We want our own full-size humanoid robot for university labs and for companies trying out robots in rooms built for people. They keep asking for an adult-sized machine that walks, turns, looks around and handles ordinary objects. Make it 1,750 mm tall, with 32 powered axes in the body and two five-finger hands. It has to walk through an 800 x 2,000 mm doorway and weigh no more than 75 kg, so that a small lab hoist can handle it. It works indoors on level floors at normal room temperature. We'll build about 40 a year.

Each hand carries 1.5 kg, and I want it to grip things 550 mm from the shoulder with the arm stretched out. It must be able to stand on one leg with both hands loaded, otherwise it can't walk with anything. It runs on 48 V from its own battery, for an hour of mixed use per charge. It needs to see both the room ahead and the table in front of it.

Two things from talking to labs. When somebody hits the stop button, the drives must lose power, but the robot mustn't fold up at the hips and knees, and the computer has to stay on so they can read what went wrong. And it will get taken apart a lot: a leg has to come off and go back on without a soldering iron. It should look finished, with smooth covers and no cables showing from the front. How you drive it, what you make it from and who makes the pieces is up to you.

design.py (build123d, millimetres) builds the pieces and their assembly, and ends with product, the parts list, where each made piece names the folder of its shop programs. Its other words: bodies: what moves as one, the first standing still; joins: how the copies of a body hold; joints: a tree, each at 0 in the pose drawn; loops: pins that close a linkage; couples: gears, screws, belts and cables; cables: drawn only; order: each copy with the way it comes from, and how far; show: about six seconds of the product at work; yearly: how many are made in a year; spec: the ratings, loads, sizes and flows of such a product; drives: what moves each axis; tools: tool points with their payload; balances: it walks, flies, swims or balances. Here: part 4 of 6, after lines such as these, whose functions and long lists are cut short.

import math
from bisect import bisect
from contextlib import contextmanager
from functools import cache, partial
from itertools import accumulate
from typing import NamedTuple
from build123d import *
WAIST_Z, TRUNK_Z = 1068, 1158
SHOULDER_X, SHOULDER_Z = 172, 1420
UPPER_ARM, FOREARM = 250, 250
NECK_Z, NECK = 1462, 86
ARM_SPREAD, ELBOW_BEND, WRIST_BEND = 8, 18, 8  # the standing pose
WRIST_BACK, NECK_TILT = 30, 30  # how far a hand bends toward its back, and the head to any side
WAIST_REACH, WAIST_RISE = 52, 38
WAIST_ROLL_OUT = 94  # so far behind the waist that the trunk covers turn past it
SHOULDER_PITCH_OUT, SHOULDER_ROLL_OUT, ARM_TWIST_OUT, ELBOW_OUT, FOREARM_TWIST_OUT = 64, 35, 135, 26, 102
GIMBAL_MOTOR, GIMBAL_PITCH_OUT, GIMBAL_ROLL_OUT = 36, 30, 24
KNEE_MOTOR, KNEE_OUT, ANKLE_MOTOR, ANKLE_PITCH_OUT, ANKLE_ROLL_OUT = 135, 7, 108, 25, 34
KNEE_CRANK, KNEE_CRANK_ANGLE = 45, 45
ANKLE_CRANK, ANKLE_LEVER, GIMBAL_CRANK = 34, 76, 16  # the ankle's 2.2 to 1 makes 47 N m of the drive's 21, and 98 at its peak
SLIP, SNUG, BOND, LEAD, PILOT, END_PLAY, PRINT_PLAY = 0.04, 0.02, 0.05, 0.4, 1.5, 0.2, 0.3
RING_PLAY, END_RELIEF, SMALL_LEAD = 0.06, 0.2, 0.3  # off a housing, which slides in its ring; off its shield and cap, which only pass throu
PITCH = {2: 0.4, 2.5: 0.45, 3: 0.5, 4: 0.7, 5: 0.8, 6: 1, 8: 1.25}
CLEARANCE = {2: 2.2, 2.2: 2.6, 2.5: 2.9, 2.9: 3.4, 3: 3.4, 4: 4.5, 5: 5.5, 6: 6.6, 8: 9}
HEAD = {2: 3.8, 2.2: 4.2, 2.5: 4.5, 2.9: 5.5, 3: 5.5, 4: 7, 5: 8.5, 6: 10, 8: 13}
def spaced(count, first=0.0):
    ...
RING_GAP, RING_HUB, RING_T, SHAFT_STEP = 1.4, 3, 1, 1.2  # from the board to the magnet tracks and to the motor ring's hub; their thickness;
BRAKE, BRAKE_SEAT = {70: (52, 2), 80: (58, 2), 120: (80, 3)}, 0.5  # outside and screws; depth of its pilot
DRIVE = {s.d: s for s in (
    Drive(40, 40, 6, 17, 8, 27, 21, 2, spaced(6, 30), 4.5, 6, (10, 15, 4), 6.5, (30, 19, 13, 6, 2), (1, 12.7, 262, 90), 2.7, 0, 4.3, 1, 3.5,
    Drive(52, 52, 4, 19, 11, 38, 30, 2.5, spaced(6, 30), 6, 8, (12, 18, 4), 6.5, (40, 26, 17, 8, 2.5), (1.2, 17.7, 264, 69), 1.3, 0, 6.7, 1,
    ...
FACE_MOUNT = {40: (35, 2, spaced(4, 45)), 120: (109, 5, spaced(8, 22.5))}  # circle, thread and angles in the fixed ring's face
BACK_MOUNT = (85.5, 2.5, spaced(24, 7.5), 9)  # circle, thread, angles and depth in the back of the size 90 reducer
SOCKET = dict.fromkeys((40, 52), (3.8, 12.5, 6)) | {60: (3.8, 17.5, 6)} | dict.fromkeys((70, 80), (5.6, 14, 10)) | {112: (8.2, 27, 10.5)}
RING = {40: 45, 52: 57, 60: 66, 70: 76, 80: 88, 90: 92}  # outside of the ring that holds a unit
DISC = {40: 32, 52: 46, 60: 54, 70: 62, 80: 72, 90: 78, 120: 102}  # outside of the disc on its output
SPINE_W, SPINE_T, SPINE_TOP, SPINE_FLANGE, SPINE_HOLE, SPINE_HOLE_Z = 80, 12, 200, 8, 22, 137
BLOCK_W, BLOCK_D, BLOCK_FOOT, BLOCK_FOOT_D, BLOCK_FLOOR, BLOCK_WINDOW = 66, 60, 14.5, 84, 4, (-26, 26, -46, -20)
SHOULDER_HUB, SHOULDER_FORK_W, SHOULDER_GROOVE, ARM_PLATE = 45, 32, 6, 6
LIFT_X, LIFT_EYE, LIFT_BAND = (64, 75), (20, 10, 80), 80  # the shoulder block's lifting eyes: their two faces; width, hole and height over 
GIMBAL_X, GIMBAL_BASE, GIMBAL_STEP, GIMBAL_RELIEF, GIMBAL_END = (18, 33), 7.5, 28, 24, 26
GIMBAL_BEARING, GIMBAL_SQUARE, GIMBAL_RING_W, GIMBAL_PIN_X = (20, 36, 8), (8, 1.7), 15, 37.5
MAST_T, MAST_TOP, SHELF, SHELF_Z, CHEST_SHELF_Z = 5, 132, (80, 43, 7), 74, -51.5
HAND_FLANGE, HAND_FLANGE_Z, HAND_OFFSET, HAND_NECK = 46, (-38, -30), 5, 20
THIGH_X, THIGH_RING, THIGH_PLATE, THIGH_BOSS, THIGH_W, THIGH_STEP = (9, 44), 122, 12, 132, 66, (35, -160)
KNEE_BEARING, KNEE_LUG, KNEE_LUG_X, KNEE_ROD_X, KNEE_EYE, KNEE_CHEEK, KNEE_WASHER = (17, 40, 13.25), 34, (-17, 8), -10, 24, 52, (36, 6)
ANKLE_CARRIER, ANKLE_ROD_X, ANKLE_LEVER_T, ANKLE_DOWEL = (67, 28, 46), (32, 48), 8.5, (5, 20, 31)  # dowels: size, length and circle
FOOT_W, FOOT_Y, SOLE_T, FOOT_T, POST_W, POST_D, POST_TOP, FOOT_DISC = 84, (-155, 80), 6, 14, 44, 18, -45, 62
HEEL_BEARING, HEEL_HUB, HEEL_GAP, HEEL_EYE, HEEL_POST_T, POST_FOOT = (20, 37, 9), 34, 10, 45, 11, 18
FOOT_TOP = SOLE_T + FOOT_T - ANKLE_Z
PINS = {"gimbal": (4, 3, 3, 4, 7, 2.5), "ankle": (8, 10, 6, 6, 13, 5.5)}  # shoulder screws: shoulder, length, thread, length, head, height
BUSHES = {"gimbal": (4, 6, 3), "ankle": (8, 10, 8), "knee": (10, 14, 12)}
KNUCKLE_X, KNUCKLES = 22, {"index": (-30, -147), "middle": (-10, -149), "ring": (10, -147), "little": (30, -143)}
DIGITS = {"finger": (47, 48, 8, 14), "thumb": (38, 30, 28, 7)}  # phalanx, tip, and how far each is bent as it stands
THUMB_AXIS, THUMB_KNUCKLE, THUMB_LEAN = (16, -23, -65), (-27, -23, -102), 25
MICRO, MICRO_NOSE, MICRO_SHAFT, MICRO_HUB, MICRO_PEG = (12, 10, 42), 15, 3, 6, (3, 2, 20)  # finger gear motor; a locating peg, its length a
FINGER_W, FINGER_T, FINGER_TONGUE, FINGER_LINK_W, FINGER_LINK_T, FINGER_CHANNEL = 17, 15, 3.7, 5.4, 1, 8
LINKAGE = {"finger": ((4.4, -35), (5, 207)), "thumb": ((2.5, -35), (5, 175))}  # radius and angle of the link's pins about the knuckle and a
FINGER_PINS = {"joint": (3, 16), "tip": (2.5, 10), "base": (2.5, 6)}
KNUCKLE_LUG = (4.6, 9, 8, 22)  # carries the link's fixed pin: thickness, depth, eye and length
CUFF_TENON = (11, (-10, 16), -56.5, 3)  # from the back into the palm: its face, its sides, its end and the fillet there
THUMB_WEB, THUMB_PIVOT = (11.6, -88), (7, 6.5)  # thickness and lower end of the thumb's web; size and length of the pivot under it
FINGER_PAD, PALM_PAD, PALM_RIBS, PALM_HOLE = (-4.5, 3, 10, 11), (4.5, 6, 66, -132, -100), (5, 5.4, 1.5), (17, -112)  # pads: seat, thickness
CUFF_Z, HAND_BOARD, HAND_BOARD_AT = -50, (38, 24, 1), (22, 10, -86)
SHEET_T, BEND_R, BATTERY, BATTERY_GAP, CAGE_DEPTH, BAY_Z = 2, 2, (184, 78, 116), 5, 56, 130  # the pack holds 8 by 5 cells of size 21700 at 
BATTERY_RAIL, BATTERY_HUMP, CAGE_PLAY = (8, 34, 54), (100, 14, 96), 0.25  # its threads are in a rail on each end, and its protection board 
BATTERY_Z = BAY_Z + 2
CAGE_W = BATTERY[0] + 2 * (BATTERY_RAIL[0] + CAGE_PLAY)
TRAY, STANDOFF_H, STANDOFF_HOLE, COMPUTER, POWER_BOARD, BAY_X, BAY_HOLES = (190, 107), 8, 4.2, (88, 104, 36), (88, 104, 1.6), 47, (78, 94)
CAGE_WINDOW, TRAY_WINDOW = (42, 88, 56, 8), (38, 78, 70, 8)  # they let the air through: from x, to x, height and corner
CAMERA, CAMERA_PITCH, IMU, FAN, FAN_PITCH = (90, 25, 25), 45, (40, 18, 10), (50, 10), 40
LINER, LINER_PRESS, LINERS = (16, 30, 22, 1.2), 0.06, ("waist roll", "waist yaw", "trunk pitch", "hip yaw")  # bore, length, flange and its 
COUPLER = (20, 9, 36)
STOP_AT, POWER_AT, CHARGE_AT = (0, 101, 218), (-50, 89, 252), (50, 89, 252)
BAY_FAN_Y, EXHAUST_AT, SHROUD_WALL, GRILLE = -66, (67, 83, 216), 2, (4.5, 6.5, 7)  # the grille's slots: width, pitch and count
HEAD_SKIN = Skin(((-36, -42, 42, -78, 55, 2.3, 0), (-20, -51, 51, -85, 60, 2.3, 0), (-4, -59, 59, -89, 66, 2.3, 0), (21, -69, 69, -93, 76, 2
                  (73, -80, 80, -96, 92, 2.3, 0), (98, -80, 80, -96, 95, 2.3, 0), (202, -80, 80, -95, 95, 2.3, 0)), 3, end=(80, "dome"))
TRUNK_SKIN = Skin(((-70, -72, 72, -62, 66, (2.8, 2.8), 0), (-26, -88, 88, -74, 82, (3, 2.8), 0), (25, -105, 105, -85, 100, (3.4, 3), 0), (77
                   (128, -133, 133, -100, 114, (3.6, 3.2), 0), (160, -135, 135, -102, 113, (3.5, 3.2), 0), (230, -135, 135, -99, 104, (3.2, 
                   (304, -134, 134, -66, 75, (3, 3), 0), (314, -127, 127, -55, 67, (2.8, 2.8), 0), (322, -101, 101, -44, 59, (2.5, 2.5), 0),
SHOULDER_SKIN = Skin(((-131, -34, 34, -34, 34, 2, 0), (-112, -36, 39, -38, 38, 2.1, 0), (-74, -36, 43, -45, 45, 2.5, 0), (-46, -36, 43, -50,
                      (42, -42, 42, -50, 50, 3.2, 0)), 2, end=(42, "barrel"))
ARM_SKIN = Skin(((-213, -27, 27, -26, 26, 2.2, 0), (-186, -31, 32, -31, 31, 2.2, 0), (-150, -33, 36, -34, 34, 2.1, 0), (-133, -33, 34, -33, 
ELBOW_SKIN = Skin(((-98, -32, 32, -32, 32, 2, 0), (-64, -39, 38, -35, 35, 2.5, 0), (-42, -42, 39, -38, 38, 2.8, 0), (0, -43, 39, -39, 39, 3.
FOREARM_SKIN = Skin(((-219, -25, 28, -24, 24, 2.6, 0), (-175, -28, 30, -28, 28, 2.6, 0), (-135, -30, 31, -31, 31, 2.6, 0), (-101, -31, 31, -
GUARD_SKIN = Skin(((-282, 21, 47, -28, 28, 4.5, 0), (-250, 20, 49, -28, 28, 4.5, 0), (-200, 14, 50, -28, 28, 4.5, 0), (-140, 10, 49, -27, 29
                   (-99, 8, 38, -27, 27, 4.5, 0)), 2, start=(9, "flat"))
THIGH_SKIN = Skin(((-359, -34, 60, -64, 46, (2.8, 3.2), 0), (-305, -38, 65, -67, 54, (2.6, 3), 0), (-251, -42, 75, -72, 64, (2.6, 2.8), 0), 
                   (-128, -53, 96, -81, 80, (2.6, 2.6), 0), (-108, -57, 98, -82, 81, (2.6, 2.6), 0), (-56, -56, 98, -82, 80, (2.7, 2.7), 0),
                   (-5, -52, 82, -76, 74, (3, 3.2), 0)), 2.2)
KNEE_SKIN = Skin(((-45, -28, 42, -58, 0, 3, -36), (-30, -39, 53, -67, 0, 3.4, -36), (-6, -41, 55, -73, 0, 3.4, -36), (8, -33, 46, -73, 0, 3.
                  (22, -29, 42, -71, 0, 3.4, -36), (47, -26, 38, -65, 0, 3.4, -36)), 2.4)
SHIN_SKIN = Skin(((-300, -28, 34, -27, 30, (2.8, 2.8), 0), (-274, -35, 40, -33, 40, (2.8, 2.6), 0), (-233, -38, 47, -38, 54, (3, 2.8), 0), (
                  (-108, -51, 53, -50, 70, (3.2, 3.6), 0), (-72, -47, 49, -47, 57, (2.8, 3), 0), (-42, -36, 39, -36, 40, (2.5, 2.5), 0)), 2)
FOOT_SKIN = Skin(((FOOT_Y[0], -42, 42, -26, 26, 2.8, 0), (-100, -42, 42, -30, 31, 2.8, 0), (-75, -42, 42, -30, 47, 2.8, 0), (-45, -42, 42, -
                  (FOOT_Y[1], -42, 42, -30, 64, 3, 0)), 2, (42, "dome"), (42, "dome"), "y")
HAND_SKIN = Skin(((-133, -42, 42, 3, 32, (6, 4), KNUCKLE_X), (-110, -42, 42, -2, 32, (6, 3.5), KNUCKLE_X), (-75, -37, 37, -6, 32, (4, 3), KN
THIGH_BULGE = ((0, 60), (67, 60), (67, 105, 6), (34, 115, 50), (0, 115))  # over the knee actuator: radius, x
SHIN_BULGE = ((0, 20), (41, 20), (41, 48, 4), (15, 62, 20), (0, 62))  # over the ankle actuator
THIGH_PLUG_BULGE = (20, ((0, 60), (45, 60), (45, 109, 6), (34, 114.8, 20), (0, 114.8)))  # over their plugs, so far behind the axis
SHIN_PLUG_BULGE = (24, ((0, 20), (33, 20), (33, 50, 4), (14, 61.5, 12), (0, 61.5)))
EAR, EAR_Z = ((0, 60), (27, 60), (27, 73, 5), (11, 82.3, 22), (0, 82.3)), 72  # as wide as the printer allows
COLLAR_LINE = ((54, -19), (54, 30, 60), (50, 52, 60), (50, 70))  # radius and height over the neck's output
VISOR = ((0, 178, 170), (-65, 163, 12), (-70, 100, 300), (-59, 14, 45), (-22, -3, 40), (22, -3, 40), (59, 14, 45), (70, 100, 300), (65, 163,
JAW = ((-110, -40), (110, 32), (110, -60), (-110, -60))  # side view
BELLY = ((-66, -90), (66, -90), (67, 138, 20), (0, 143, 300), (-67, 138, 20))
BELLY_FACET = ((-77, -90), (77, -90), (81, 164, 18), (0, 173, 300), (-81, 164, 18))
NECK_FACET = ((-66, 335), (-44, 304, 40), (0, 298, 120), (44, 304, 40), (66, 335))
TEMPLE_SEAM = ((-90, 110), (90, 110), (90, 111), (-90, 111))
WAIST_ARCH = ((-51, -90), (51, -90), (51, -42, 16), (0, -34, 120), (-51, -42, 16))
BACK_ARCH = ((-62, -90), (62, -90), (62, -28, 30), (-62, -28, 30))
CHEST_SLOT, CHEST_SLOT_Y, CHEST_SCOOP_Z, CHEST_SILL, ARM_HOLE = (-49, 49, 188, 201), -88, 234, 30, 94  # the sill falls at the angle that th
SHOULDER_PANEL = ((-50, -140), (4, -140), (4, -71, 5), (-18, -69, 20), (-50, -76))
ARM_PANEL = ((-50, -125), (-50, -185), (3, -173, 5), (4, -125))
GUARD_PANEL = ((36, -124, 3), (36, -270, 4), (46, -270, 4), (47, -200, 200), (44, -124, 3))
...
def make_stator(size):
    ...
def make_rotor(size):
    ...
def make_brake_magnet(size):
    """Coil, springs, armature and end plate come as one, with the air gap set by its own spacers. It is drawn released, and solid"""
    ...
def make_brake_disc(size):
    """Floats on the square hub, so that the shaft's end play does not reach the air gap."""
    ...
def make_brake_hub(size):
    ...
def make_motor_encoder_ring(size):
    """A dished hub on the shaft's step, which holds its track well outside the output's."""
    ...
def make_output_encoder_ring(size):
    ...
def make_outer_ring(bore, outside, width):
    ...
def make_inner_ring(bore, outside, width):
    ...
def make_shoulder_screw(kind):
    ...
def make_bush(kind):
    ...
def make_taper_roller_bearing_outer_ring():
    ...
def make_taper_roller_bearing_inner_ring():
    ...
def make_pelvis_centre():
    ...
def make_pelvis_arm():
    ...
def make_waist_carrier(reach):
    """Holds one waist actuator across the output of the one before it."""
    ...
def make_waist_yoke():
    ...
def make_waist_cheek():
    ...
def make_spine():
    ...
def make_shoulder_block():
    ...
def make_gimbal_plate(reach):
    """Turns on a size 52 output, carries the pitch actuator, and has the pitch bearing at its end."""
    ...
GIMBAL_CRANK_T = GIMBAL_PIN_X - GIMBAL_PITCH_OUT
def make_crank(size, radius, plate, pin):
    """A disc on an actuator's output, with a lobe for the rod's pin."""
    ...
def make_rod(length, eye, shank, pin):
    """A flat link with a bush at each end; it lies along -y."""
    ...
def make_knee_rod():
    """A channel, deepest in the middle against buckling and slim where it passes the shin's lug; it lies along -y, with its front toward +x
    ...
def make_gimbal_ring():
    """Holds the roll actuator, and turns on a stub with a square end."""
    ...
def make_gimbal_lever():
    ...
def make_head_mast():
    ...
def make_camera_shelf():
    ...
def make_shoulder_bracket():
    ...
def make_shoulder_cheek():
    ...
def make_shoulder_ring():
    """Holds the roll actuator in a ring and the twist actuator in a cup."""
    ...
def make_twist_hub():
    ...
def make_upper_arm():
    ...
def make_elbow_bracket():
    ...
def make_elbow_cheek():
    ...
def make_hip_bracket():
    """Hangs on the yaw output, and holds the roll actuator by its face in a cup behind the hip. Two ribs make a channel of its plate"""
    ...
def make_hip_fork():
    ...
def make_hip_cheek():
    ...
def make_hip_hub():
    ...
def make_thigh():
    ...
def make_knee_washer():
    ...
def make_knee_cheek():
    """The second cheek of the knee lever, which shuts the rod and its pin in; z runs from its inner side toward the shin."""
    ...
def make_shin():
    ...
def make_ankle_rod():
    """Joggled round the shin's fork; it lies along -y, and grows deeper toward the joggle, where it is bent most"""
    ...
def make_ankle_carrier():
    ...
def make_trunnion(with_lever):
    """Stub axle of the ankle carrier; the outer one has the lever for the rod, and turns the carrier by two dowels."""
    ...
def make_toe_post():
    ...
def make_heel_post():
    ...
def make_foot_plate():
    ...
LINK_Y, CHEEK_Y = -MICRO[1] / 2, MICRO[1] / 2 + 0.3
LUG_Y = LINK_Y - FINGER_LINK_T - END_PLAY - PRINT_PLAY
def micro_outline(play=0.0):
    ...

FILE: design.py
def make_phalanx(digit):
    """Its lower end is a fork round the fingertip's tongue and the link, so the joint's pin is held at both ends."""
    length, half, ((base, _), (crank, _)), (d, pin) = DIGITS[digit][0], FINGER_W / 2, LINKAGE[digit], FINGER_PINS["joint"]
    with BuildPart() as phalanx:
        prism("y", lever((0, 0), FINGER_T + 2, (0, -length), FINGER_T - 1), -half, half)
        fillet(phalanx.edges().group_by(Axis.Y)[-1] + phalanx.edges().group_by(Axis.Y)[0], 1.2)
        prism("y", blended(disc(MICRO_NOSE + 1), strip(40, -5.5, 20), radius=1), -half, CHEEK_Y, CUT)  # room for the gear head
        prism("y", strip(40, -11, 20), -half, LINK_Y + END_PLAY, CUT)  # for the knuckle's lug
        prism("y", lever((base - 0.5, 0), FINGER_CHANNEL, (0.5 - crank, -length), FINGER_CHANNEL), LUG_Y, LINK_Y + END_PLAY, CUT)  # for the link
        prism("y", blended(disc(FINGER_T + 2, (0, -length)), strip(40, -length - 20, 7.5 - length), radius=1), LUG_Y, FINGER_TONGUE + PRINT_PLAY, CUT)  # and for the tongue
        prism("y", square(MICRO_HUB + END_PLAY, 0.5), 0, FINGER_W, CUT)
        prism("y", disc(d, (0, -length)), -half, pin - half, CUT)
    return phalanx.part


def make_fingertip(digit):
    length, half = DIGITS[digit][1], FINGER_W / 2 - 0.5
    with BuildPart() as tip:
        prism("y", lever((0, 0), FINGER_T, (0, -length), FINGER_T - 2), -half, half)
        fillet(tip.edges().group_by(Axis.Y)[-1] + tip.edges().group_by(Axis.Y)[0], 2.8)
        for ends in ((-half, LINK_Y), (FINGER_TONGUE, half)):
            prism("y", strip(40, -FINGER_T / 2, 20), *ends, CUT)
        prism("y", disc(FINGER_PINS["joint"][0] + END_PLAY), -half, half, CUT)
        prism("y", disc(FINGER_PINS["tip"][0], polar(*LINKAGE[digit][1])), -half, half, CUT)
        prism("x", panel(-FINGER_W, FINGER_W, -length - FINGER_T, PRINT_PLAY - FINGER_PAD[3]), -FINGER_T, FINGER_PAD[0], CUT)  # seat of the rubber pad
    return tip.part


def make_finger_pad(digit):
    _, thick, width, start = FINGER_PAD
    with BuildPart() as pad:
        prism("z", strip(width, start, DIGITS[digit][1] + 3, 3), 0, thick)
    return pad.part


def make_palm_pad():
    (_, thick, width, low, high), (count, pitch, gap) = PALM_PAD, PALM_RIBS
    with BuildPart() as pad:
        with BuildSketch():
            add(strip(width, -high, -low, 4))
            with Locations((0, -(low + high) / 2)):
                with GridLocations(width, pitch, 2, count):
                    SlotOverall(width - 12, gap, mode=CUT)
        extrude(amount=thick)
    return pad.part


def tip_frame(digit):
    return Rot(0, DIGITS[digit][2], 0) * Pos(0, 0, -DIGITS[digit][0]) * Rot(0, DIGITS[digit][3], 0)


def link_ends(digit):
    (x0, z0), (x1, z1) = (polar(*pin) for pin in LINKAGE[digit])
    return Vector(x0, LINK_Y, z0), (tip_frame(digit) * Pos(x1, LINK_Y, z1)).position


def knuckle_lug(digit, hand):
    """Stands beside the gear head, with the link between them. The fingers are not mirrored, so in the right hand (hand = -1) it changes sides."""
    (thick, deep, eye, long), pin = KNUCKLE_LUG, polar(*LINKAGE[digit][0])
    ends = hand * LUG_Y, hand * (LUG_Y - thick)
    with BuildPart() as lug:
        prism("y", lever(pin, eye, (deep / 2 + END_PLAY, long), deep), *ends)
        prism("y", disc(FINGER_PINS["base"][0], pin), *ends, CUT)
    return lug.part


def make_finger_link(digit):
    start, end = link_ends(digit)
    length = (end - start).length
    with BuildPart() as link:
        prism("z", lever((0, 0), FINGER_LINK_W, (length, 0), FINGER_LINK_W), 0, FINGER_LINK_T)
        holes([Pos(), Pos(length, 0, 0)], FINGER_PINS["tip"][0] + END_PLAY, 0, FINGER_LINK_T)
    return link.part


THUMB_MOTOR = frame(THUMB_AXIS, Y, X)
THUMB = Pos(THUMB_KNUCKLE) * Rot(0, THUMB_LEAN, 0) * Rot(0, 0, 180)
FINGERS = {name: Pos(KNUCKLE_X, y, z) for name, (y, z) in KNUCKLES.items()}


def hand_pockets():
    """Beds for five gear motors and the board, between the back and the palm."""
    with BuildPart() as bed:
        prism("y", micro_outline(PRINT_PLAY), -(MICRO[1] + PRINT_PLAY) / 2, (MICRO[1] + PRINT_PLAY) / 2)
    with Locations(THUMB_MOTOR, *FINGERS.values()):
        add(bed.part, mode=CUT)
    (width, high, thick), (x, y, z) = HAND_BOARD, HAND_BOARD_AT
    prism("x", shrunk(panel(y - width / 2, y + width / 2, z - high / 2, z + high / 2), -PRINT_PLAY), x - thick - PRINT_PLAY, x, CUT)
    prism("x", panel(y - width / 2 + 1, y + width / 2 - 1, z - high / 2 + 1, z + high / 2 - 1), x - 14, x + 3, CUT)
    prism("x", panel(-34, 34, -111, z - high / 2 + 2), x - 12, x - 4, CUT)  # the motor leads run here
    prism("x", panel(y, y + 8, z, THUMB_AXIS[2]), x - 10, x - 4, CUT)
    prism("y", disc(4, (HAND_OFFSET, CUFF_Z - 6)), -30, 0, CUT)
    prism("z", disc(8, (HAND_OFFSET, 0)), z, 0, CUT)


@cache
def make_hand_back(hand):
    face, sides, end, radius = CUFF_TENON
    with BuildPart() as back:
        add(form(HAND_SKIN, BACK))
        prism("z", disc(HAND_FLANGE + 2, (HAND_OFFSET, 0)), CUFF_Z, HAND_FLANGE_Z[0])
        prism("y", outline((face, CUFF_Z), (face, end, 2), (KNUCKLE_X, end, radius), (KNUCKLE_X, end - 2 * radius), (KNUCKLE_X + 1, end - 2 * radius), (KNUCKLE_X + 1, CUFF_Z)), *sides)
        lug = knuckle_lug("finger", hand)
        with Locations(*FINGERS.values()):
            add(lug)
        hand_pockets()
        d, deep, z = MICRO_PEG
        holes([motor * frame((MICRO[0] / 2, 0, z), X) for motor in (THUMB_MOTOR, *FINGERS.values())], d, -deep, PRINT_PLAY, Mode.ADD)  # pegs keep the motors in their beds
        prism("z", disc(13, THUMB_AXIS[:2]), THUMB_WEB[1] - PRINT_PLAY, THUMB_AXIS[2], CUT)
        (x, y, _), (pivot, long) = THUMB_AXIS, THUMB_PIVOT
        prism("z", panel(x + 2, KNUCKLE_X, y - pivot / 2, y + pivot / 2), THUMB_WEB[1] - long, THUMB_WEB[1] - PRINT_PLAY)  # closes the palm's slot behind the thumb's pivot
        prism("z", disc(pivot + PRINT_PLAY, (x, y)), THUMB_WEB[1] - long, THUMB_WEB[1], CUT)
        tapped(CUFF_BOLTS)
        clear(PALM_HEEL_BOLTS)
        clear(PALM_BOLTS)
    return back.part


@cache
def make_palm():
    with BuildPart() as palm:
        add(form(HAND_SKIN, FRONT))
        prism("x", panel(-60, THUMB_AXIS[1] + 9.5, THUMB_WEB[1] - PRINT_PLAY, 0, 2), -40, 40, CUT)  # the thumb swings here
        (pivot, long), (seat_x, _, _, _, high) = THUMB_PIVOT, PALM_PAD
        prism("z", lever(THUMB_AXIS[:2], pivot + PRINT_PLAY, (40, THUMB_AXIS[1]), pivot + PRINT_PLAY), THUMB_WEB[1] - long - PRINT_PLAY, THUMB_WEB[1], CUT)  # and its pivot turns here
        prism("x", strip(100, -150, high + PRINT_PLAY), -20, seat_x, CUT)  # seat of the rubber pad
        prism("x", panel(-60, THUMB_AXIS[1] + 9.5, high, 0), -20, seat_x, CUT)  # the palm slides in under the thumb
        prism("y", disc(3, PALM_HOLE), -50, -38, CUT)
        hand_pockets()
        face, sides, _, _ = CUFF_TENON
        prism("z", shrunk(panel(face, KNUCKLE_X, *sides), -PRINT_PLAY / 2), THUMB_AXIS[2], CUFF_Z, CUT)
        tapped(PALM_BOLTS)
        tapped(PALM_HEEL_BOLTS)
    return palm.part


@cache
def make_thumb_base(hand):
    ear = THUMB_AXIS[2] - CHEEK_Y
    with BuildPart() as sheath:
        prism("y", outline((-9, 9), (10, 9), (15, 26, 20), (8, MICRO[2] + 4, 6), (-9, MICRO[2] + 4, 6)), -8.5, 8.5)
        fillet(sheath.edges().group_by(Axis.Y)[0] + sheath.edges().group_by(Axis.Y)[-1], 2.5)
    with BuildPart() as pocket:
        prism("y", strip(MICRO[0] + END_PLAY, 0, MICRO[2]), -(MICRO[1] + END_PLAY) / 2, (MICRO[1] + END_PLAY) / 2)
        prism("z", disc(4), 0, MICRO[2] + 6)
    with BuildPart() as base:
        add(THUMB * sheath.part)
        add(THUMB * knuckle_lug("thumb", hand))
        prism("z", lever(THUMB_AXIS[:2], THUMB_WEB[0], (-10, THUMB_AXIS[1]), 11), THUMB_WEB[1], ear)
        prism("z", disc(THUMB_PIVOT[0], THUMB_AXIS[:2]), THUMB_WEB[1] - THUMB_PIVOT[1], ear)
        add(THUMB * pocket.part, mode=CUT)
        prism("z", Pos(THUMB_AXIS[:2]) * square(MICRO_HUB + END_PLAY, 0.5), ear - 5, ear, CUT)
    return base.part


# ================================================================ electrics
def make_guard(guard):
    width, deep = guard.notch
    with BuildPart() as cup:
        prism("z", disc(guard.d), 0, guard.room + guard.wall)
        chamfer(cup.edges().sort_by(Axis.Z)[-1], guard.wall - 0.5)
        prism("z", bossed_room(guard.d - 2 * guard.wall, guard.bolts.places, 5.5), 0, guard.room, CUT)
        for angle in guard.notches:
            prism("z", Rot(0, 0, angle) * panel(0, guard.d, -width / 2, width / 2), 0, deep, CUT)
        clear(guard.bolts)
    return cup.part


def make_bore_liner():
    """One is pressed into each end of an output tube, so that the cores turn on plastic and leave over a flared lip."""
    (bore, length, flange, thick), outside = LINER, DRIVE[80].bore + LINER_PRESS
    with BuildPart() as liner:
        turn((bore, -2 * thick), (bore + 0.6, -0.5 * thick), (bore + 1.6, 0.5 * thick), (bore + 3, thick), (flange - thick, thick), (flange, thick / 2), (flange, 0), (outside, 0),
             (outside, 1 - length), (outside - SMALL_LEAD, -length), (bore, -length))
    return liner.part


def make_coupler_half(way):
    """The socket (way = -1) or the plug (1) of a leg's coupler, which lies along y."""
    width, high, long = COUPLER
    nose = outline((1 - width / 2, 1), (width / 2 - 1, 1), (width / 2 - 1, high / 2), (width / 2 - high / 2, high - 1), (1 - width / 2, high - 1))
    with BuildPart() as half:
        prism("y", strip(width, 0, high, 1), 0, way * long / 2)
        prism("y", nose, -long / 4, 0, Mode.ADD if way > 0 else CUT)
    return half.part


def bay_windows(window, y0, y1):
    near, far, high, corner = window
    for way in (1, -1):
        prism("y", panel(way * near, way * far, BAY_Z - high / 2, BAY_Z + high / 2, corner), y0, y1, CUT)


def make_battery_cage():
    side, root = CAGE_W / 2, SPINE_T / 2
    half = [(side + SHEET_T, root, BEND_R + SHEET_T), (side + SHEET_T, root + CAGE_DEPTH), (side, root + CAGE_DEPTH), (side, root + SHEET_T, BEND_R)]
    with BuildPart() as cage:
        prism("z", outline(*half, *[(-p[0], *p[1:]) for p in half[::-1]]), BAY_Z - COMPUTER[1] / 2, BAY_Z + COMPUTER[1] / 2)
        clear(CAGE_BOLTS)
        clear(BATTERY_BOLTS)
        bay_windows(CAGE_WINDOW, root, root + SHEET_T)
        prism("y", disc(SPINE_HOLE, (0, SPINE_HOLE_Z)), 0, SPINE_T, CUT)
    return cage.part

def make_electronics_tray():
    with BuildPart() as tray:
        prism("y", strip(TRAY[0], BAY_Z - TRAY[1] / 2, BAY_Z + TRAY[1] / 2, 4), -SPINE_T / 2 - SHEET_T, -SPINE_T / 2)
        clear(TRAY_BOLTS)
        bay_windows(TRAY_WINDOW, -SPINE_T / 2 - SHEET_T, -SPINE_T / 2)
        holes(COMPUTER_BOLTS.places + BOARD_BOLTS.places, STANDOFF_HOLE, -STANDOFF_H, 0)
    return tray.part


def make_standoff():
    return make_sleeve(3, STANDOFF_HOLE, 0, STANDOFF_H)


def make_battery():
    (width, depth, high), (hump_w, hump_d, hump_h), front = BATTERY, BATTERY_HUMP, SPINE_T / 2 + SHEET_T + BATTERY_GAP
    with BuildPart() as pack:
        prism("z", strip(width, front, front + depth, 6), BATTERY_Z - high / 2, BATTERY_Z + high / 2)
        prism("z", strip(width + 2 * BATTERY_RAIL[0], *BATTERY_RAIL[1:], 2), BATTERY_Z - high / 2, BATTERY_Z + high / 2)
        prism("z", strip(hump_w, front, front + depth + hump_d, 6), BATTERY_Z - hump_h / 2, BATTERY_Z + hump_h / 2)
        holes(BATTERY_BOLTS.places, BATTERY_BOLTS.m, -BATTERY_RAIL[0], 0)
        prism("z", panel(50, 78, 24, 38, 2), BATTERY_Z, BATTERY_Z + high / 2 + 6)  # QS8 socket
        prism("z", panel(-72, -52, 26, 36, 2), BATTERY_Z, BATTERY_Z + high / 2 + 6)  # charger and on switch
    return pack.part


def make_computer():
    width, high, depth = COMPUTER
    with BuildPart() as box:
        prism("z", strip(width, -high / 2, high / 2, 3), 0, POWER_BOARD[2])
        prism("z", strip(width, 10 - high / 2, high / 2 - 10, 3), 0, depth)
        with Locations((0, 0, depth)):
            with GridLocations(8, 0, 9, 1):
                Box(5, high, 24, mode=CUT)  # cooling fins
        with GridLocations(*BAY_HOLES, 2, 2):
            Hole(CLEARANCE[3] / 2)
    return box.part


def make_power_board():
    with BuildPart() as board:
        prism("z", strip(POWER_BOARD[0], -POWER_BOARD[1] / 2, POWER_BOARD[1] / 2), 0, POWER_BOARD[2])
        with GridLocations(*BAY_HOLES, 2, 2):
            Hole(3.2 / 2)
    return board.part


def make_hand_board():
    with BuildPart() as board:
        prism("z", strip(HAND_BOARD[0], -HAND_BOARD[1] / 2, HAND_BOARD[1] / 2), 0, HAND_BOARD[2])
    return board.part


def make_camera():
    width, depth, high = CAMERA
    with BuildPart() as camera:
        prism("y", strip(width, 0, high, 10), -depth / 2, depth / 2)
        holes(grid((-32, -12, 10, 32), [-depth / 2], [high / 2], -Y), 10, -1, 0)  # lenses
        holes(CAMERA_BOLTS.moved(CAMERA_AT.inverse()).places, 3, -7, 0)
    return camera.part


def make_inertial_unit():
    width, high, depth = IMU
    with BuildPart() as unit:
        prism("z", strip(width, -high / 2, high / 2, 3), 0, IMU_BOLTS.grip)
        prism("z", strip(24, -high / 2, high / 2, 2), 0, depth)
        clear(IMU_BOLTS.moved(IMU_AT.inverse()))
    return unit.part


def make_fan_frame():
    side, depth = FAN
    with BuildPart() as fan:
        prism("z", strip(side, -side / 2, side / 2, 4), 0, depth)
        prism("z", disc(side - 3), 0, depth, CUT)
        for angle in (45, 135):
            prism("z", Rot(0, 0, angle) * strip(2.5, -side / 2, side / 2), 0, 2)
        turn((0, 0), (side / 2, 0), (side / 2, 2), (6, 2), (6, depth - 2), (0, depth - 2))
        with GridLocations(FAN_PITCH, FAN_PITCH, 2, 2):
            Hole(CLEARANCE[3] / 2)
    return fan.part


def make_fan_rotor():
    side, depth = FAN
    with BuildPart() as rotor:
        turn((6.1, 2.4), (side / 2, 2.4), (side / 2, depth - 0.5), (0, depth - 0.5), (0, depth - 1.9), (6.1, depth - 1.9))
        with Locations(*circle_of(0.68 * side, spaced(7), 6)):
            Box(10.5, 9, 0.8, rotation=(35, 0, 0))
    return rotor.part


def make_tie_mount(width, length, high):
    """Drawn with its cable tie as one closed loop"""
    with BuildPart() as mount:
        prism("z", strip(width, -length / 2, length / 2, 1), 0, 1)
        prism("y", strip(high, 0, high, high / 2 - 1), -1.25, 1.25)
        prism("y", disc(high - 2.2, (0, high / 2)), -length, length, CUT)
    return mount.part


def make_charge_socket():
    with BuildPart() as socket:
        turn((0, 1), (13.2, 1), (13.2, 2.5), (19, 2.5), (19, 0), (16, 0), (16, -11.5), (13, -11.5), (13, -21), (0, -21))
        holes(circle_of(7.6, spaced(3, 90)), 2, -8, 1)
    return socket.part


def make_stop_button():
    with BuildPart() as button:
        turn((0, 27), (30, 27, 7), (30, 13), (13, 13), (13, 5), (20, 5), (20, 0), (16, 0), (16, -9.5), (15, -9.5), (15, -28), (0, -28))
    return button.part


# ================================================================ skin
def bosses(bolts, start, end, mode=CUT):
    holes(bolts.places, HEAD[bolts.m] + 4, start, end, mode)


def half_shell(skins, side, fixed=(), drawn=(), bulge=None, solid=None):
    """A hollow cover with its bosses: fixed are screws into the skeleton, drawn are screws into the other half, solid is what stays filled."""
    for skin in skins:
        add(form(skin, side))
    with BuildPart() as room:
        for skin in skins:
            add(form(skin, side, skin.wall))
        if bulge:
            add(bulge(side, skins[0].wall))
        for bolts in fixed:
            bosses(bolts, 0, bolts.sink)
        for bolts in drawn:
            bosses(bolts, -bolts.sink, bolts.sink)
        if solid:
            add(solid, mode=CUT)
    if bulge:
        add(bulge(side, 0))
    add(room.part, mode=CUT)
    for bolts in fixed:
        clear(bolts)
    for bolts in drawn:
        (clear if bolts.places[0].z_axis.direction.Y * side > 0 else tapped)(bolts)


def blister(profile, place, side, under):
    """A round swelling of a cover over an actuator's cap."""
    with BuildPart() as dome:
        rounds([place], *[(2 * max(p[0] - under, 0), p[1] - under, *(r - under for r in p[2:])) for p in profile], mode=Mode.ADD)
        split(bisect_by=Plane((0, -side * bool(under) / 2, 0), z_dir=Y * side))
    return dome.part


def swelling(profile, over_plug, place, side, under):
    """The blister over a cap and, in a back cover, a second one over its plug."""
    behind, second = over_plug
    return [blister(profile, place, side, under)] + ([blister(second, Pos(0, behind, 0) * place, side, under)] if side == BACK else [])


def recess(skin, corners, back=-5.0, depth=None):
    """The bed of an inset panel in a front cover."""
    with BuildPart() as bed:
        prism("y", outline(*corners), -150, back)
        add(form(skin, FRONT, depth or skin.wall * (1 - PANEL_FLOOR)), mode=CUT)
    add(bed.part, mode=CUT)


def inset(skin, corners, back=-5.0):
    add(form(skin, FRONT, PANEL_SUNK))
    prism("y", shrunk(outline(*corners), PANEL_GAP), -150, back - PANEL_GAP, KEEP)
    prism("z", strip(400, -200, 200), skin.rows[0][0], skin.rows[-1][0], KEEP)
    add(form(skin, FRONT, skin.wall * (1 - PANEL_FLOOR) - PANEL_BOND), mode=CUT)


def make_section(make, x0=-200, x1=200, z0=-500, z1=500):
    with BuildPart() as part:
        add(make())
        prism("y", panel(x0, x1, z0, z1), -200, 200, KEEP)
    return part.part


def jaw_line():
    """The head's lower edge, with room for the collar at the ends of roll and nod."""
    prism("x", outline(*JAW), -100, 100, CUT)
    (foot, _), *_, (rim, top) = COLLAR_LINE
    rounds([Rot(0, NECK_TILT, 0), Rot(0, -NECK_TILT, 0) * Rot(0, 0, 180), Rot(-NECK_TILT, 0, 0)], (0, top - NECK + 1), (2 * rim + 2, top - NECK + 1), (2 * rim + 3, top - NECK - 18), (2 * foot + 2, top - NECK - 38), (2 * foot + 2, -NECK), (0, -NECK))


def ears(side, under):
    return Compound([blister(EAR, frame((0, 0, EAR_Z), X * way, Y * -side), side, under) for way in (1, -1)])


def make_face_shell():
    with BuildPart() as stems:
        bosses(FACE_BOLTS, 0, -100, Mode.ADD)
    with BuildPart() as cover:
        half_shell([HEAD_SKIN], FRONT, drawn=[HEAD_TIES], bulge=ears, solid=stems.part)
        tapped(FACE_BOLTS)
        jaw_line()
        recess(HEAD_SKIN, TEMPLE_SEAM, 0, FACET_DEPTH)
        recess(HEAD_SKIN, VISOR)
        prism("y", strip(CAMERA[0], SHELF_Z, SHELF_Z + 32, 8), -120, -50, CUT)  # the camera looks through the visor
    return cover.part


def make_skull_shell():
    with BuildPart() as cover:
        half_shell([HEAD_SKIN], BACK, drawn=[HEAD_TIES], bulge=ears)
        jaw_line()
    return cover.part


def make_visor():
    with BuildPart() as visor:
        inset(HEAD_SKIN, VISOR)
    return visor.part


def make_neck_collar():
    wall, floor = 1.6, COLLAR_LINE[0][1]
    with BuildPart() as collar:
        inside = [(2 * (p[0] - wall), *p[1:]) for p in COLLAR_LINE[:0:-1]]
        turn((RING[52], floor), *[(2 * p[0], *p[1:]) for p in COLLAR_LINE], *inside, (inside[-1][0], floor + COLLAR_BOLTS.grip), (RING[52], floor + COLLAR_BOLTS.grip))
        for way in (1, -1):  # it straddles the shoulder rings
            prism("x", disc(RING[70] + 1, (0, SHOULDER_Z - NECK_Z)), way * (BLOCK_W / 2 - 0.5), way * 70, CUT)
        clear(COLLAR_BOLTS.moved(Pos(0, 0, SHOULDER_Z - NECK_Z)))
    return collar.part


def trunk_openings():
    neck, top = 2 * COLLAR_LINE[0][0] + 1.2, TRUNK_SKIN.rows[-1][0]
    prism("z", Rot(0, 0, -90) * disc(neck), top - 45, top + 5, CUT)
    for way in (1, -1):
        prism("x", Pos(0, SHOULDER_Z - TRUNK_Z) * Rot(0, 0, 180) * disc(ARM_HOLE), way * 100, way * 150, CUT)
        prism("z", Pos(way * SHOULDER_X, 0) * strip(90, -53, 53, 36), SHOULDER_Z - TRUNK_Z + 20, top, CUT)  # the raised arm stands here
        prism("z", Pos(way * sum(LIFT_X) / 2, 0) * strip(LIFT_X[1] - LIFT_X[0] + 3, -LIFT_EYE[0] / 2 - 1.5, LIFT_EYE[0] / 2 + 1.5, 3), top - 45, top + 5, CUT)  # and a lifting eye comes out here


def trunk_webs(bolts, upright):
    """A web between a pair of bosses, and gussets that spread from them toward the skin, upward or sideways"""
    x, y, z = bolts.places[0].position
    near, far = y + math.copysign(1, y), y + math.copysign(bolts.sink, y)
    spread = bolts.sink * math.tan(math.radians(TRUNK_GUSSET))
    wide = x if upright else x + spread
    prism("z", outline((-x, near), (x, near), (wide, far), (-wide, far)), z - TRUNK_WEB / 2, z + TRUNK_WEB / 2)
    for at in (x, -x) * upright:
        prism("x", outline((near, z), (far, z), (far, z + spread + 4), (near, z + 4)), at - TRUNK_WEB / 2, at + TRUNK_WEB / 2)


@cache
def make_chest_cover():
    x0, x1, z0, z1 = CHEST_SLOT
    scoop = outline((CHEST_SLOT_Y, z0), (CHEST_SLOT_Y, z1), (CHEST_SLOT_Y - SHEET_T, z1), (-99, CHEST_SCOOP_Z), (-120, CHEST_SCOOP_Z),
                    (-120, z0 - (120 + CHEST_SLOT_Y - SHEET_T) * math.tan(math.radians(CHEST_SILL))), (CHEST_SLOT_Y - SHEET_T, z0))
    with BuildPart() as backing:
        prism("y", shrunk(outline(*BELLY_FACET), -2.5), -150, -5)
        add(form(TRUNK_SKIN, FRONT, BELLY_WALL), mode=CUT)
        prism("x", shrunk(scoop, -2.5), x0 - 2.5, x1 + 2.5)
        trunk_webs(CHEST_POSTS, True)
        bosses(FAN_BOLTS[FRONT], 0, -40, Mode.ADD)
    with BuildPart() as cover:
        half_shell([TRUNK_SKIN], FRONT, [CHEST_POSTS], [TRUNK_TIES], solid=backing.part)
        for facet in (BELLY_FACET, NECK_FACET):
            recess(TRUNK_SKIN, facet, depth=0.9)
        recess(TRUNK_SKIN, BELLY)
        trunk_openings()
        prism("y", outline(*WAIST_ARCH), -120, 5, CUT)
        tapped(FAN_BOLTS[FRONT])
        prism("x", scoop, x0, x1, CUT)
        prism("y", panel(x0 + 5, x1 - 5, z0 + 1, z1 - 1, 2), CHEST_SLOT_Y - 1, CHEST_SLOT_Y + 4, CUT)
    return cover.part


@cache
def make_back_cover():
    stop, *controls = (frame(spot, Y) for spot in (STOP_AT, POWER_AT, CHARGE_AT))
    exhausts, duct, (slot, pitch, count) = list(FANS[BACK].values()), FAN[0] - 3, GRILLE
    with BuildPart() as pads:
        bosses(FAN_BOLTS[BACK], 0, -40, Mode.ADD)
        holes(exhausts, duct + 2 * SHROUD_WALL, 0, -40, Mode.ADD)
        holes(exhausts, duct, 0, -40)
        holes([stop], 46, -SHEET_T, 20, Mode.ADD)
        holes(controls, 33, -SHEET_T, 20, Mode.ADD)
        trunk_webs(BACK_POSTS, True)
        trunk_webs(LOW_POSTS, False)
    with BuildPart() as cover:
        half_shell([TRUNK_SKIN], BACK, [BACK_POSTS, LOW_POSTS], [TRUNK_TIES], solid=pads.part)
        trunk_openings()
        prism("y", outline(*BACK_ARCH), -5, 120, CUT)
        tapped(FAN_BOLTS[BACK])
        rounds([stop], (0, -10), (30, -10), (30, -SHEET_T), (16.2, -SHEET_T), (16.2, 0), (38, 0), (41, 12), (0, 12))  # 16 mm panel hole of the stop button
        rounds(controls, (0, -SHEET_T), (16.2, -SHEET_T), (16.2, 0), (26, 0), (28, 15), (0, 15))  # and those of power button and charge socket
        with BuildSketch(*map(Plane, exhausts)):
            with GridLocations(0, pitch, 1, count):
                Rectangle(duct, slot)
            Circle(duct / 2 - 0.5, mode=KEEP)
        extrude(amount=-40, mode=CUT)
    return cover.part


def make_belly_panel():
    with BuildPart() as plate:
        inset(TRUNK_SKIN, BELLY)
        prism("y", outline(*WAIST_ARCH), -120, 5, CUT)
    return plate.part


def make_chest_window():
    x0, x1, z0, z1 = CHEST_SLOT
    with BuildPart() as window:
        with BuildSketch():
            RectangleRounded(x1 - x0 - 2 * PANEL_GAP, z1 - z0 - 2 * PANEL_GAP, 1)
        extrude(amount=SHEET_T)
    return window.part


@cache
def make_shoulder_cover(side):
    near, far = SHOULDER_ROLL_OUT - PILOT - 1, SHOULDER_ROLL_OUT + ARM_PLATE + (1 if side == FRONT else 5)
    with BuildPart() as lip:
        prism("y", strip(100, -18, 50), side * (near - 2), side * (near + 1))
        prism("y", disc(DISC[70] + 1 if side == FRONT else RING[70] - 3), 0, side * far, CUT)
    with BuildPart() as cover:
        half_shell([SHOULDER_SKIN], side, [SHOULDER_POSTS[side]], solid=lip.part)
        prism("y", blended(strip(120, -SHOULDER_FORK_W / 2 - 2, 60), disc(DISC[70] + 2), radius=3), side * near, side * far, CUT)  # the bracket's cheeks sweep here
        prism("y", Rot(0, 0, -ARM_SPREAD) * panel(-60, 0, -SHOULDER_FORK_W / 2 - 2.5, SHOULDER_FORK_W / 2 + 2.5), -side, side * far, CUT)  # and pass here as it goes on
        if side == FRONT:
            recess(SHOULDER_SKIN, SHOULDER_FACET, depth=FACET_DEPTH)
            recess(SHOULDER_SKIN, SHOULDER_PANEL)
    return cover.part


@cache
def make_shoulder_panel():
    with BuildPart() as plate:
        inset(SHOULDER_SKIN, SHOULDER_PANEL)
    return plate.part


@cache
def make_arm_cover(side):
    with BuildPart() as cover:
        half_shell([ARM_SKIN], side, [ARM_POSTS] if side == BACK else [], [ARM_TIES])
        if side == FRONT:
            recess(ARM_SKIN, ARM_FACET, depth=FACET_DEPTH)
            recess(ARM_SKIN, ARM_PANEL)
    return cover.part


@cache
def make_arm_panel():
    with BuildPart() as plate:
        inset(ARM_SKIN, ARM_PANEL)
    return plate.part


@cache
def make_elbow_cover(side):
    with BuildPart() as cover:
        half_shell([ELBOW_SKIN], side, [ELBOW_POSTS[side]], [ELBOW_TIES])
        prism("x", lever((0, 0), 58, (0, -70), 110), -60, 60, KEEP)  # two ears beside the actuator
        prism("y", outline(*ELBOW_NOTCH) if side == FRONT else panel(ELBOW_NOTCH[0][0], ELBOW_NOTCH[-1][0], -22, 50, 10), -60, 60, CUT)
    return cover.part


@cache
def make_forearm_cover(side):
    end = FOREARM_SKIN.rows[0][0]
    with BuildPart() as cover:
        half_shell([FOREARM_SKIN, GUARD_SKIN], side, [FOREARM_POSTS] if side == BACK else [], [FOREARM_TIES])
        prism("y", panel(-40, GIMBAL_RELIEF + 4, -300, end - 0.5), -50, 50, CUT)  # the guard runs on past the wrist, open toward it
        holes([Pos(0, 0, -FOREARM) * Rot(0, -WRIST_BACK, 0) * Pos(HAND_OFFSET, 0, 0)], HAND_FLANGE + 4, HAND_FLANGE_Z[1] + 1, -100)  # and the cuff swings into it
        prism("z", panel(GIMBAL_X[0] - 4, GIMBAL_X[1], -GIMBAL_END / 2 - 1, GIMBAL_END / 2 + 6, 2), end - 2, end + 8, CUT)
        prism("z", strip(140, -70, 70), FOREARM_SKIN.rows[-1][0] - 0.5, 0, CUT)
        if side == FRONT:
            recess(GUARD_SKIN, GUARD_PANEL)
            recess(FOREARM_SKIN, FOREARM_GROOVE, depth=FACET_DEPTH)
            prism("z", panel(*FOREARM_SLOT), end - 2, end + 4, CUT)
    return cover.part


@cache
def make_guard_panel():
    with BuildPart() as plate:  # a thin skin, bonded over its whole back
        inset(GUARD_SKIN, GUARD_PANEL)
    return plate.part


@cache
def make_thigh_cover(side):
    with BuildPart() as cover:
        half_shell([THIGH_SKIN], side, [THIGH_POSTS] if side == BACK else [], THIGH_TIES, partial(swelling, THIGH_BULGE, THIGH_PLUG_BULGE, frame((0, 0, -KNEE_MOTOR), X, Y * -side)))
        prism("y", outline(*THIGH_TOP), -120, 120, CUT)
        if side == FRONT:
            prism("y", outline(*KNEE_ARCH), -120, 5, CUT)
            recess(THIGH_SKIN, THIGH_FACET, -12, FACET_DEPTH)
            recess(THIGH_SKIN, THIGH_PANEL, -12)
        else:  # room for the hip fork, the roll actuator and the calf
            prism("x", outline((4, 0), (44, -62, 25), (120, -62), (120, 0)), -80, 130, CUT)
            prism("x", outline((44, -58), (66, -84, 15), (120, -84), (120, -58)), -80, 130, CUT)
            prism("x", outline((8, -362), (80, -362), (80, -312)), -80, 130, CUT)
    return cover.part


@cache
def make_thigh_panel():
    with BuildPart() as plate:
        inset(THIGH_SKIN, THIGH_PANEL, -12)
    return plate.part


@cache
def make_knee_cap():
    with BuildPart() as cap:
        bosses(KNEE_POSTS, 0, KNEE_POSTS.grip + 2, Mode.ADD)
        half_shell([KNEE_SKIN], FRONT, [KNEE_POSTS])
        prism("y", outline(*KNEE_SHIELD), -100, 0, KEEP)
        prism("x", disc(2 * KNEE_CRANK + KNEE_EYE + 2), -60, THIGH_X[0], CUT)  # the knee lever sweeps here
    return cap.part


@cache
def make_shin_cover(side):
    with BuildPart() as cover:
        half_shell([SHIN_SKIN], side, [SHIN_POSTS[side]], bulge=partial(swelling, SHIN_BULGE, SHIN_PLUG_BULGE, frame((0, 0, -ANKLE_MOTOR), -X, Y * -side)))
        if side == FRONT:
            prism("y", outline(*SHIN_NOTCH), -100, -8, CUT)
            recess(SHIN_SKIN, SHIN_FACET, -10, FACET_DEPTH)
            recess(SHIN_SKIN, SHIN_PANEL, -10)
        else:  # the ankle rod comes out of the calf
            prism("y", outline(*ROD_SLOT), -10, 100, CUT)
    return cover.part


@cache
def make_shin_panel():
    with BuildPart() as plate:
        inset(SHIN_SKIN, SHIN_PANEL, -10)
        clear(SHIN_POSTS[FRONT])
    return plate.part


def make_shoe():
    with BuildPart() as stems:
        bosses(SHOE_BOLTS, 0, -80, Mode.ADD)
    with BuildPart() as shoe:
        half_shell([FOOT_SKIN], 1, solid=stems.part)
        tapped(SHOE_BOLTS)
        prism("z", strip(POST_W + 10, -ANKLE_ROLL_OUT - POST_T - 4, HEEL_POST_Y + HEEL_POST_T + 4, 12), FOOT_TOP + 20, 0, CUT)
        prism("z", strip(120, -100, 100), -RING[60] / 2 - 2, 0, CUT)
    return shoe.part


# ================================================================ the list of pieces
PIECES, MAKERS = {}, {}
HARD, SOFT, SHEET, STEEL = "aluminium 7075-T6", "aluminium 6061-T6", "aluminium 5052-H32", "stainless steel 303"
ANODISED, WHITE, GREY, DARK = "#55565b anodised aluminium", "#e9eaec paint", "#6a6b73 paint", "#3c3d42 paint"


def made(name, make, material, finish):
    PIECES[name], MAKERS[name] = {"folder": name.lower().replace(" ", "_"), "material": material, "finish": finish}, make


def handed(name, make, material, finish):
    made(f"Left {name}", make, material, finish)
    made(f"Right {name}", partial(mirrored, make), material, finish)


def bought(name, make, what, material=None, finish=None, grams=None, threads=None):
    entry = {"bought": what, "material": material, "finish": finish, "grams": grams, "threads": threads}
    PIECES[name], MAKERS[name] = {key: value for key, value in entry.items() if value}, make
    return name

def threads(places, m, depth, male=False):
    return [{"male": male, "d": m, "pitch": PITCH.get(m, 1), "from": list(p.position), "to": list((p * Pos(0, 0, -depth)).position)} for p in places]


def tube_piece(size, front, cap):
    (_, _, width), gap = stub(size, cap)
    length = round(front + DRIVE[size].length + gap + width)
    name = f"Output tube {size}x{length}"
    made(name, partial(make_output_tube, size, front, length), SOFT, ANODISED)
    return name


def bearing_pieces(size):
    kind, number, grams = BEARINGS[size]
    what = f"{kind} bearing {number}, {size[0]} x {size[1]} x {size[2]}"
    if size == KNEE_BEARING:
        rings = ("outer", make_taper_roller_bearing_outer_ring, 1 / 3), ("inner", make_taper_roller_bearing_inner_ring, 2 / 3)
    else:
        rings = ("outer", partial(make_outer_ring, *size), 0.65), ("inner", partial(make_inner_ring, *size), 0.35)
    return [bought(f"Bearing {number} {ring} ring", make, what, "bearing steel", "ground steel", round(grams * share, 1)) for ring, make, share in rings]


BALL = "sealed ball"
BEARINGS = {(10, 15, 4): (BALL, 6700, 1.9), (12, 18, 4): (BALL, 6701, 3.1), (20, 27, 4): (BALL, 6704, 5.9), (25, 32, 4): (BALL, 6705, 7.1), (40, 50, 6): (BALL, 6708, 23), (45, 55, 6): (BALL, 6709, 25),
            HEEL_BEARING: (BALL, 6904, 37), KNEE_BEARING: ("taper roller", 30203, 75), GIMBAL_BEARING: ("crossed roller", "RE2008", 40)}
# size and ratio: rated and peak N m, at most what the motor gives through a reducer of 70% efficiency, and degrees a second without load
RATINGS = {(40, 101): (2.4, 4.8, 270), (52, 101): (5, 11, 240), (60, 101): (10, 36, 180), (70, 101): (31, 70, 180), (80, 101): (52, 107, 180),
           (60, 51): (7, 23, 348), (70, 51): (21, 44, 348), (90, 51): (33, 73, 348), (120, 51): (89, 253, 348)}
REDUCER_GRAMS = {40: (55, 35, 6), 52: (110, 90, 15), 60: (120, 140, 22), 70: (175, 205, 40), 80: (255, 350, 75), 90: (370, 555, 75), 120: (620, 910, 265)}
# N m, W, grams of stator and rotor; size 90 has the motor end of size 80
MOTORS = {40: (0.035, 36, 26, 5), 52: (0.1, 90, 62, 15), 60: (0.25, 85, 85, 22), 70: (0.6, 150, 135, 40), 80: (0.95, 300, 190, 53), 120: (2.5, 1000, 490, 158)}
SOCKET_KINDS = {12.5: ("JST EH, 4 poles, 3 A", 0.4), 17.5: ("JST EH, 6 poles, two for each power core, 6 A", 0.6), 14: ("XT30(2+2), 15 A, 30 A peak", 1.8),
                27: ("MR60 with two small poles, 30 A, 60 A peak", 6)}  # and grams, by width
BRAKES = {70: (0.6, 95, 3, 7), 80: (1, 135, 5, 7), 120: (3.5, 250, 8, 17)}  # N m, grams of magnet, disc and hub

for (size, ratio), (rated, _, _) in RATINGS.items():
    s, what = DRIVE[size], f"strain wave reducer, sealed hollow hat unit {DRIVE[size].spline} with crossed roller bearing, {size} mm, {ratio} to 1, {rated} N m"
    fixed = threads(face_bolts(size, Pos(), 0).places, FACE_MOUNT[size][1], 2.4 * FACE_MOUNT[size][1]) if size in FACE_MOUNT else []
    fixed += threads(gear_bolts(size).moved(Pos(0, 0, -s.gear)).places, 4, 9) if size == 120 else []
    fixed += threads(back_places(), BACK_MOUNT[1], BACK_MOUNT[3]) if size == 90 else []
    bought(f"Flexspline {size}x{ratio}", partial(make_flexspline, size), what, "alloy steel", "#5d5e63 steel", REDUCER_GRAMS[size][0], fixed)
    bought(f"Circular spline {size}x{ratio}", partial(make_circular_spline, size), what, "bearing steel", "#5d5e63 steel", REDUCER_GRAMS[size][1], threads(circle_of(s.pcd, s.holes), s.m, s.face - 1))
    bought(f"Wave generator {size}x{ratio}", partial(make_wave_generator, size), what, "bearing steel", "bright steel", REDUCER_GRAMS[size][2])
    bought(f"Output seal {size}x{ratio}", partial(make_seal, size), what, "rubber NBR", "black rubber", round(s.out / 150, 1))  # both seals are the reducer maker's own, and come fitted
    bought(f"Shaft seal {size}x{ratio}", partial(make_shaft_seal, size), what, "rubber NBR", "black rubber", round(s.bearing[0] / 20, 1))
for size, (torque, watts, stator, rotor) in MOTORS.items():
    s = DRIVE[size]
    what = f"frameless torque motor {s.motor[0]} x {s.motor[3]}, short windings, 48 V {watts} W, {torque} N m, with thermistor"
    bought(f"Stator {size}", partial(make_stator, size), what, "laminated silicon steel and copper", "copper", stator)
    bought(f"Rotor {size}", partial(make_rotor, size), what, "steel ring with neodymium magnets", "nickel", rotor)
    bought(f"Motor encoder ring {size}", partial(make_motor_encoder_ring, size), f"encoder ring magnet {s.motor_ring[0]} x {s.motor_ring[1]} on a hub", "bonded neodymium", "black", round(s.bearing[0] / 7, 1))
    bought(f"Output encoder ring {size}", partial(make_output_encoder_ring, size), f"encoder ring magnet {s.tube} x {s.output_ring} x {RING_T}", "bonded neodymium" if size > 40 else "sintered neodymium", "black", round(s.tube / 18, 1))
    made(f"Tube bush {s.tube}", partial(make_tube_bush, size), "phosphor bronze", "bronze")
    made(f"Housing {size}", partial(make_housing, size), SOFT, ANODISED)
    made(f"Shield {size}", partial(make_shield, size), SOFT, ANODISED)
    made(f"Cap {size}", partial(make_cap, size), SOFT, ANODISED)
    made(f"Rotor shaft {size}", partial(make_rotor_shaft, size), HARD, "aluminium")
    made(f"Driver board {size}", partial(make_driver_board, size), "FR4", "green")
    kind, grams = SOCKET_KINDS[SOCKET[s.case][1]]
    bought(f"Socket {SOCKET[s.case][1]}", partial(make_socket, s.case), f"keyed board socket for power and CAN, {kind}, 60 V", "pa6", "ivory plastic", grams)
    style = "angle plug" if s.brake else "crimp plug, whose contacts click in and out,"
    bought(f"Plug {SOCKET[s.case][1]}", partial(make_plug, s.case), f"keyed {style} for power and CAN, {kind}, 60 V", "pa6", "black plastic", grams)
    if size >= 60:
        made(f"Trunnion cap {size}", partial(make_cap, size, "Trunnion cap"), SOFT, ANODISED)
    if s.brake:
        made(f"Heat pad {size}", partial(make_heat_pad, size), "silicone", "#8fa6c0 rubber")
made("Heel cap 60", partial(make_cap, 60, "Heel cap"), HARD, ANODISED)
for size, (torque, magnet, friction, hub) in BRAKES.items():
    what = f"slim spring-applied holding brake {torque} N m, {BRAKE[size][0]} x {DRIVE[size].brake}, 48 V 6 W, preset air gap, floating disc, hub bore {DRIVE[size].bearing[0]}"
    bought(f"Brake magnet {size}", partial(make_brake_magnet, size), what, "steel and copper", "zinc steel", magnet)
    bought(f"Brake disc {size}", partial(make_brake_disc, size), what, "friction lining", "#4a4038 plastic", friction)
    bought(f"Brake hub {size}", partial(make_brake_hub, size), what, "steel", "blackened steel", hub)
for kind, (d, length, m, thread, head, high) in PINS.items():
    bought(f"Shoulder screw {d}x{length}", partial(make_shoulder_screw, kind), f"shoulder screw {d} x {length}, M{m} x {thread}, 12.9", "alloy steel", "blackened steel", round((d * d * length + m * m * thread + head * head * high) / 175, 1), threads([Pos()], m, thread, True))
for kind, (d, outside, length) in BUSHES.items():
    bought(f"Bush {d}", partial(make_bush, kind), f"solid bronze bush {d} x {outside} x {length}, greased" + ", bore D8" * (kind == "knee"), "bronze CuSn8", "bronze", round((outside ** 2 - d * d) * length / 145, 1))

for name, make in {"Pelvis centre": make_pelvis_centre, "Waist bracket": partial(make_waist_carrier, WAIST_ROLL_OUT), "Waist carrier": partial(make_waist_carrier, WAIST_REACH),
                   "Waist yoke": make_waist_yoke, "Waist cheek": make_waist_cheek, "Shoulder block": make_shoulder_block,
                   "Neck bracket": partial(make_gimbal_plate, NECK), "Forearm plate": partial(make_gimbal_plate, WRIST), "Gimbal ring": make_gimbal_ring, "Gimbal lever": make_gimbal_lever,
                   "Gimbal crank": partial(make_crank, 40, GIMBAL_CRANK, GIMBAL_CRANK_T, "gimbal"), "Neck link": partial(make_rod, NECK - GIMBAL_MOTOR, 9, 6, "gimbal"), "Wrist link": partial(make_rod, WRIST - GIMBAL_MOTOR, 9, 6, "gimbal"),
                   "Shoulder bracket": make_shoulder_bracket, "Shoulder cheek": make_shoulder_cheek, "Shoulder ring": make_shoulder_ring, "Twist hub": make_twist_hub, "Upper arm": make_upper_arm,
                   "Elbow bracket": make_elbow_bracket, "Elbow cheek": make_elbow_cheek, "Hip fork": make_hip_fork, "Hip cheek": make_hip_cheek, "Hip hub": make_hip_hub,
                   "Thigh": make_thigh, "Knee crank": partial(make_crank, 120, KNEE_CRANK, KNEE_OUT - KNEE_ROD_X, "knee"), "Knee rod": make_knee_rod, "Knee cheek": make_knee_cheek,
                   "Knee washer": make_knee_washer, "Ankle crank": partial(make_crank, 70, ANKLE_CRANK, ANKLE_ROD_X[0] - ANKLE_PITCH_OUT, "ankle"), "Ankle rod": make_ankle_rod, "Ankle carrier": make_ankle_carrier,
                   "Ankle trunnion": partial(make_trunnion, False), "Ankle lever": partial(make_trunnion, True), "Toe post": make_toe_post, "Heel post": make_heel_post}.items():
    made(name, make, HARD, ANODISED)
for name, make in {"Spine": make_spine, "Head mast": make_head_mast, "Camera shelf": make_camera_shelf, "Foot plate": make_foot_plate}.items():
    made(name, make, SOFT, ANODISED)
handed("pelvis arm", make_pelvis_arm, HARD, ANODISED)
handed("hip bracket", make_hip_bracket, HARD, ANODISED)
handed("shin", make_shin, HARD, ANODISED)
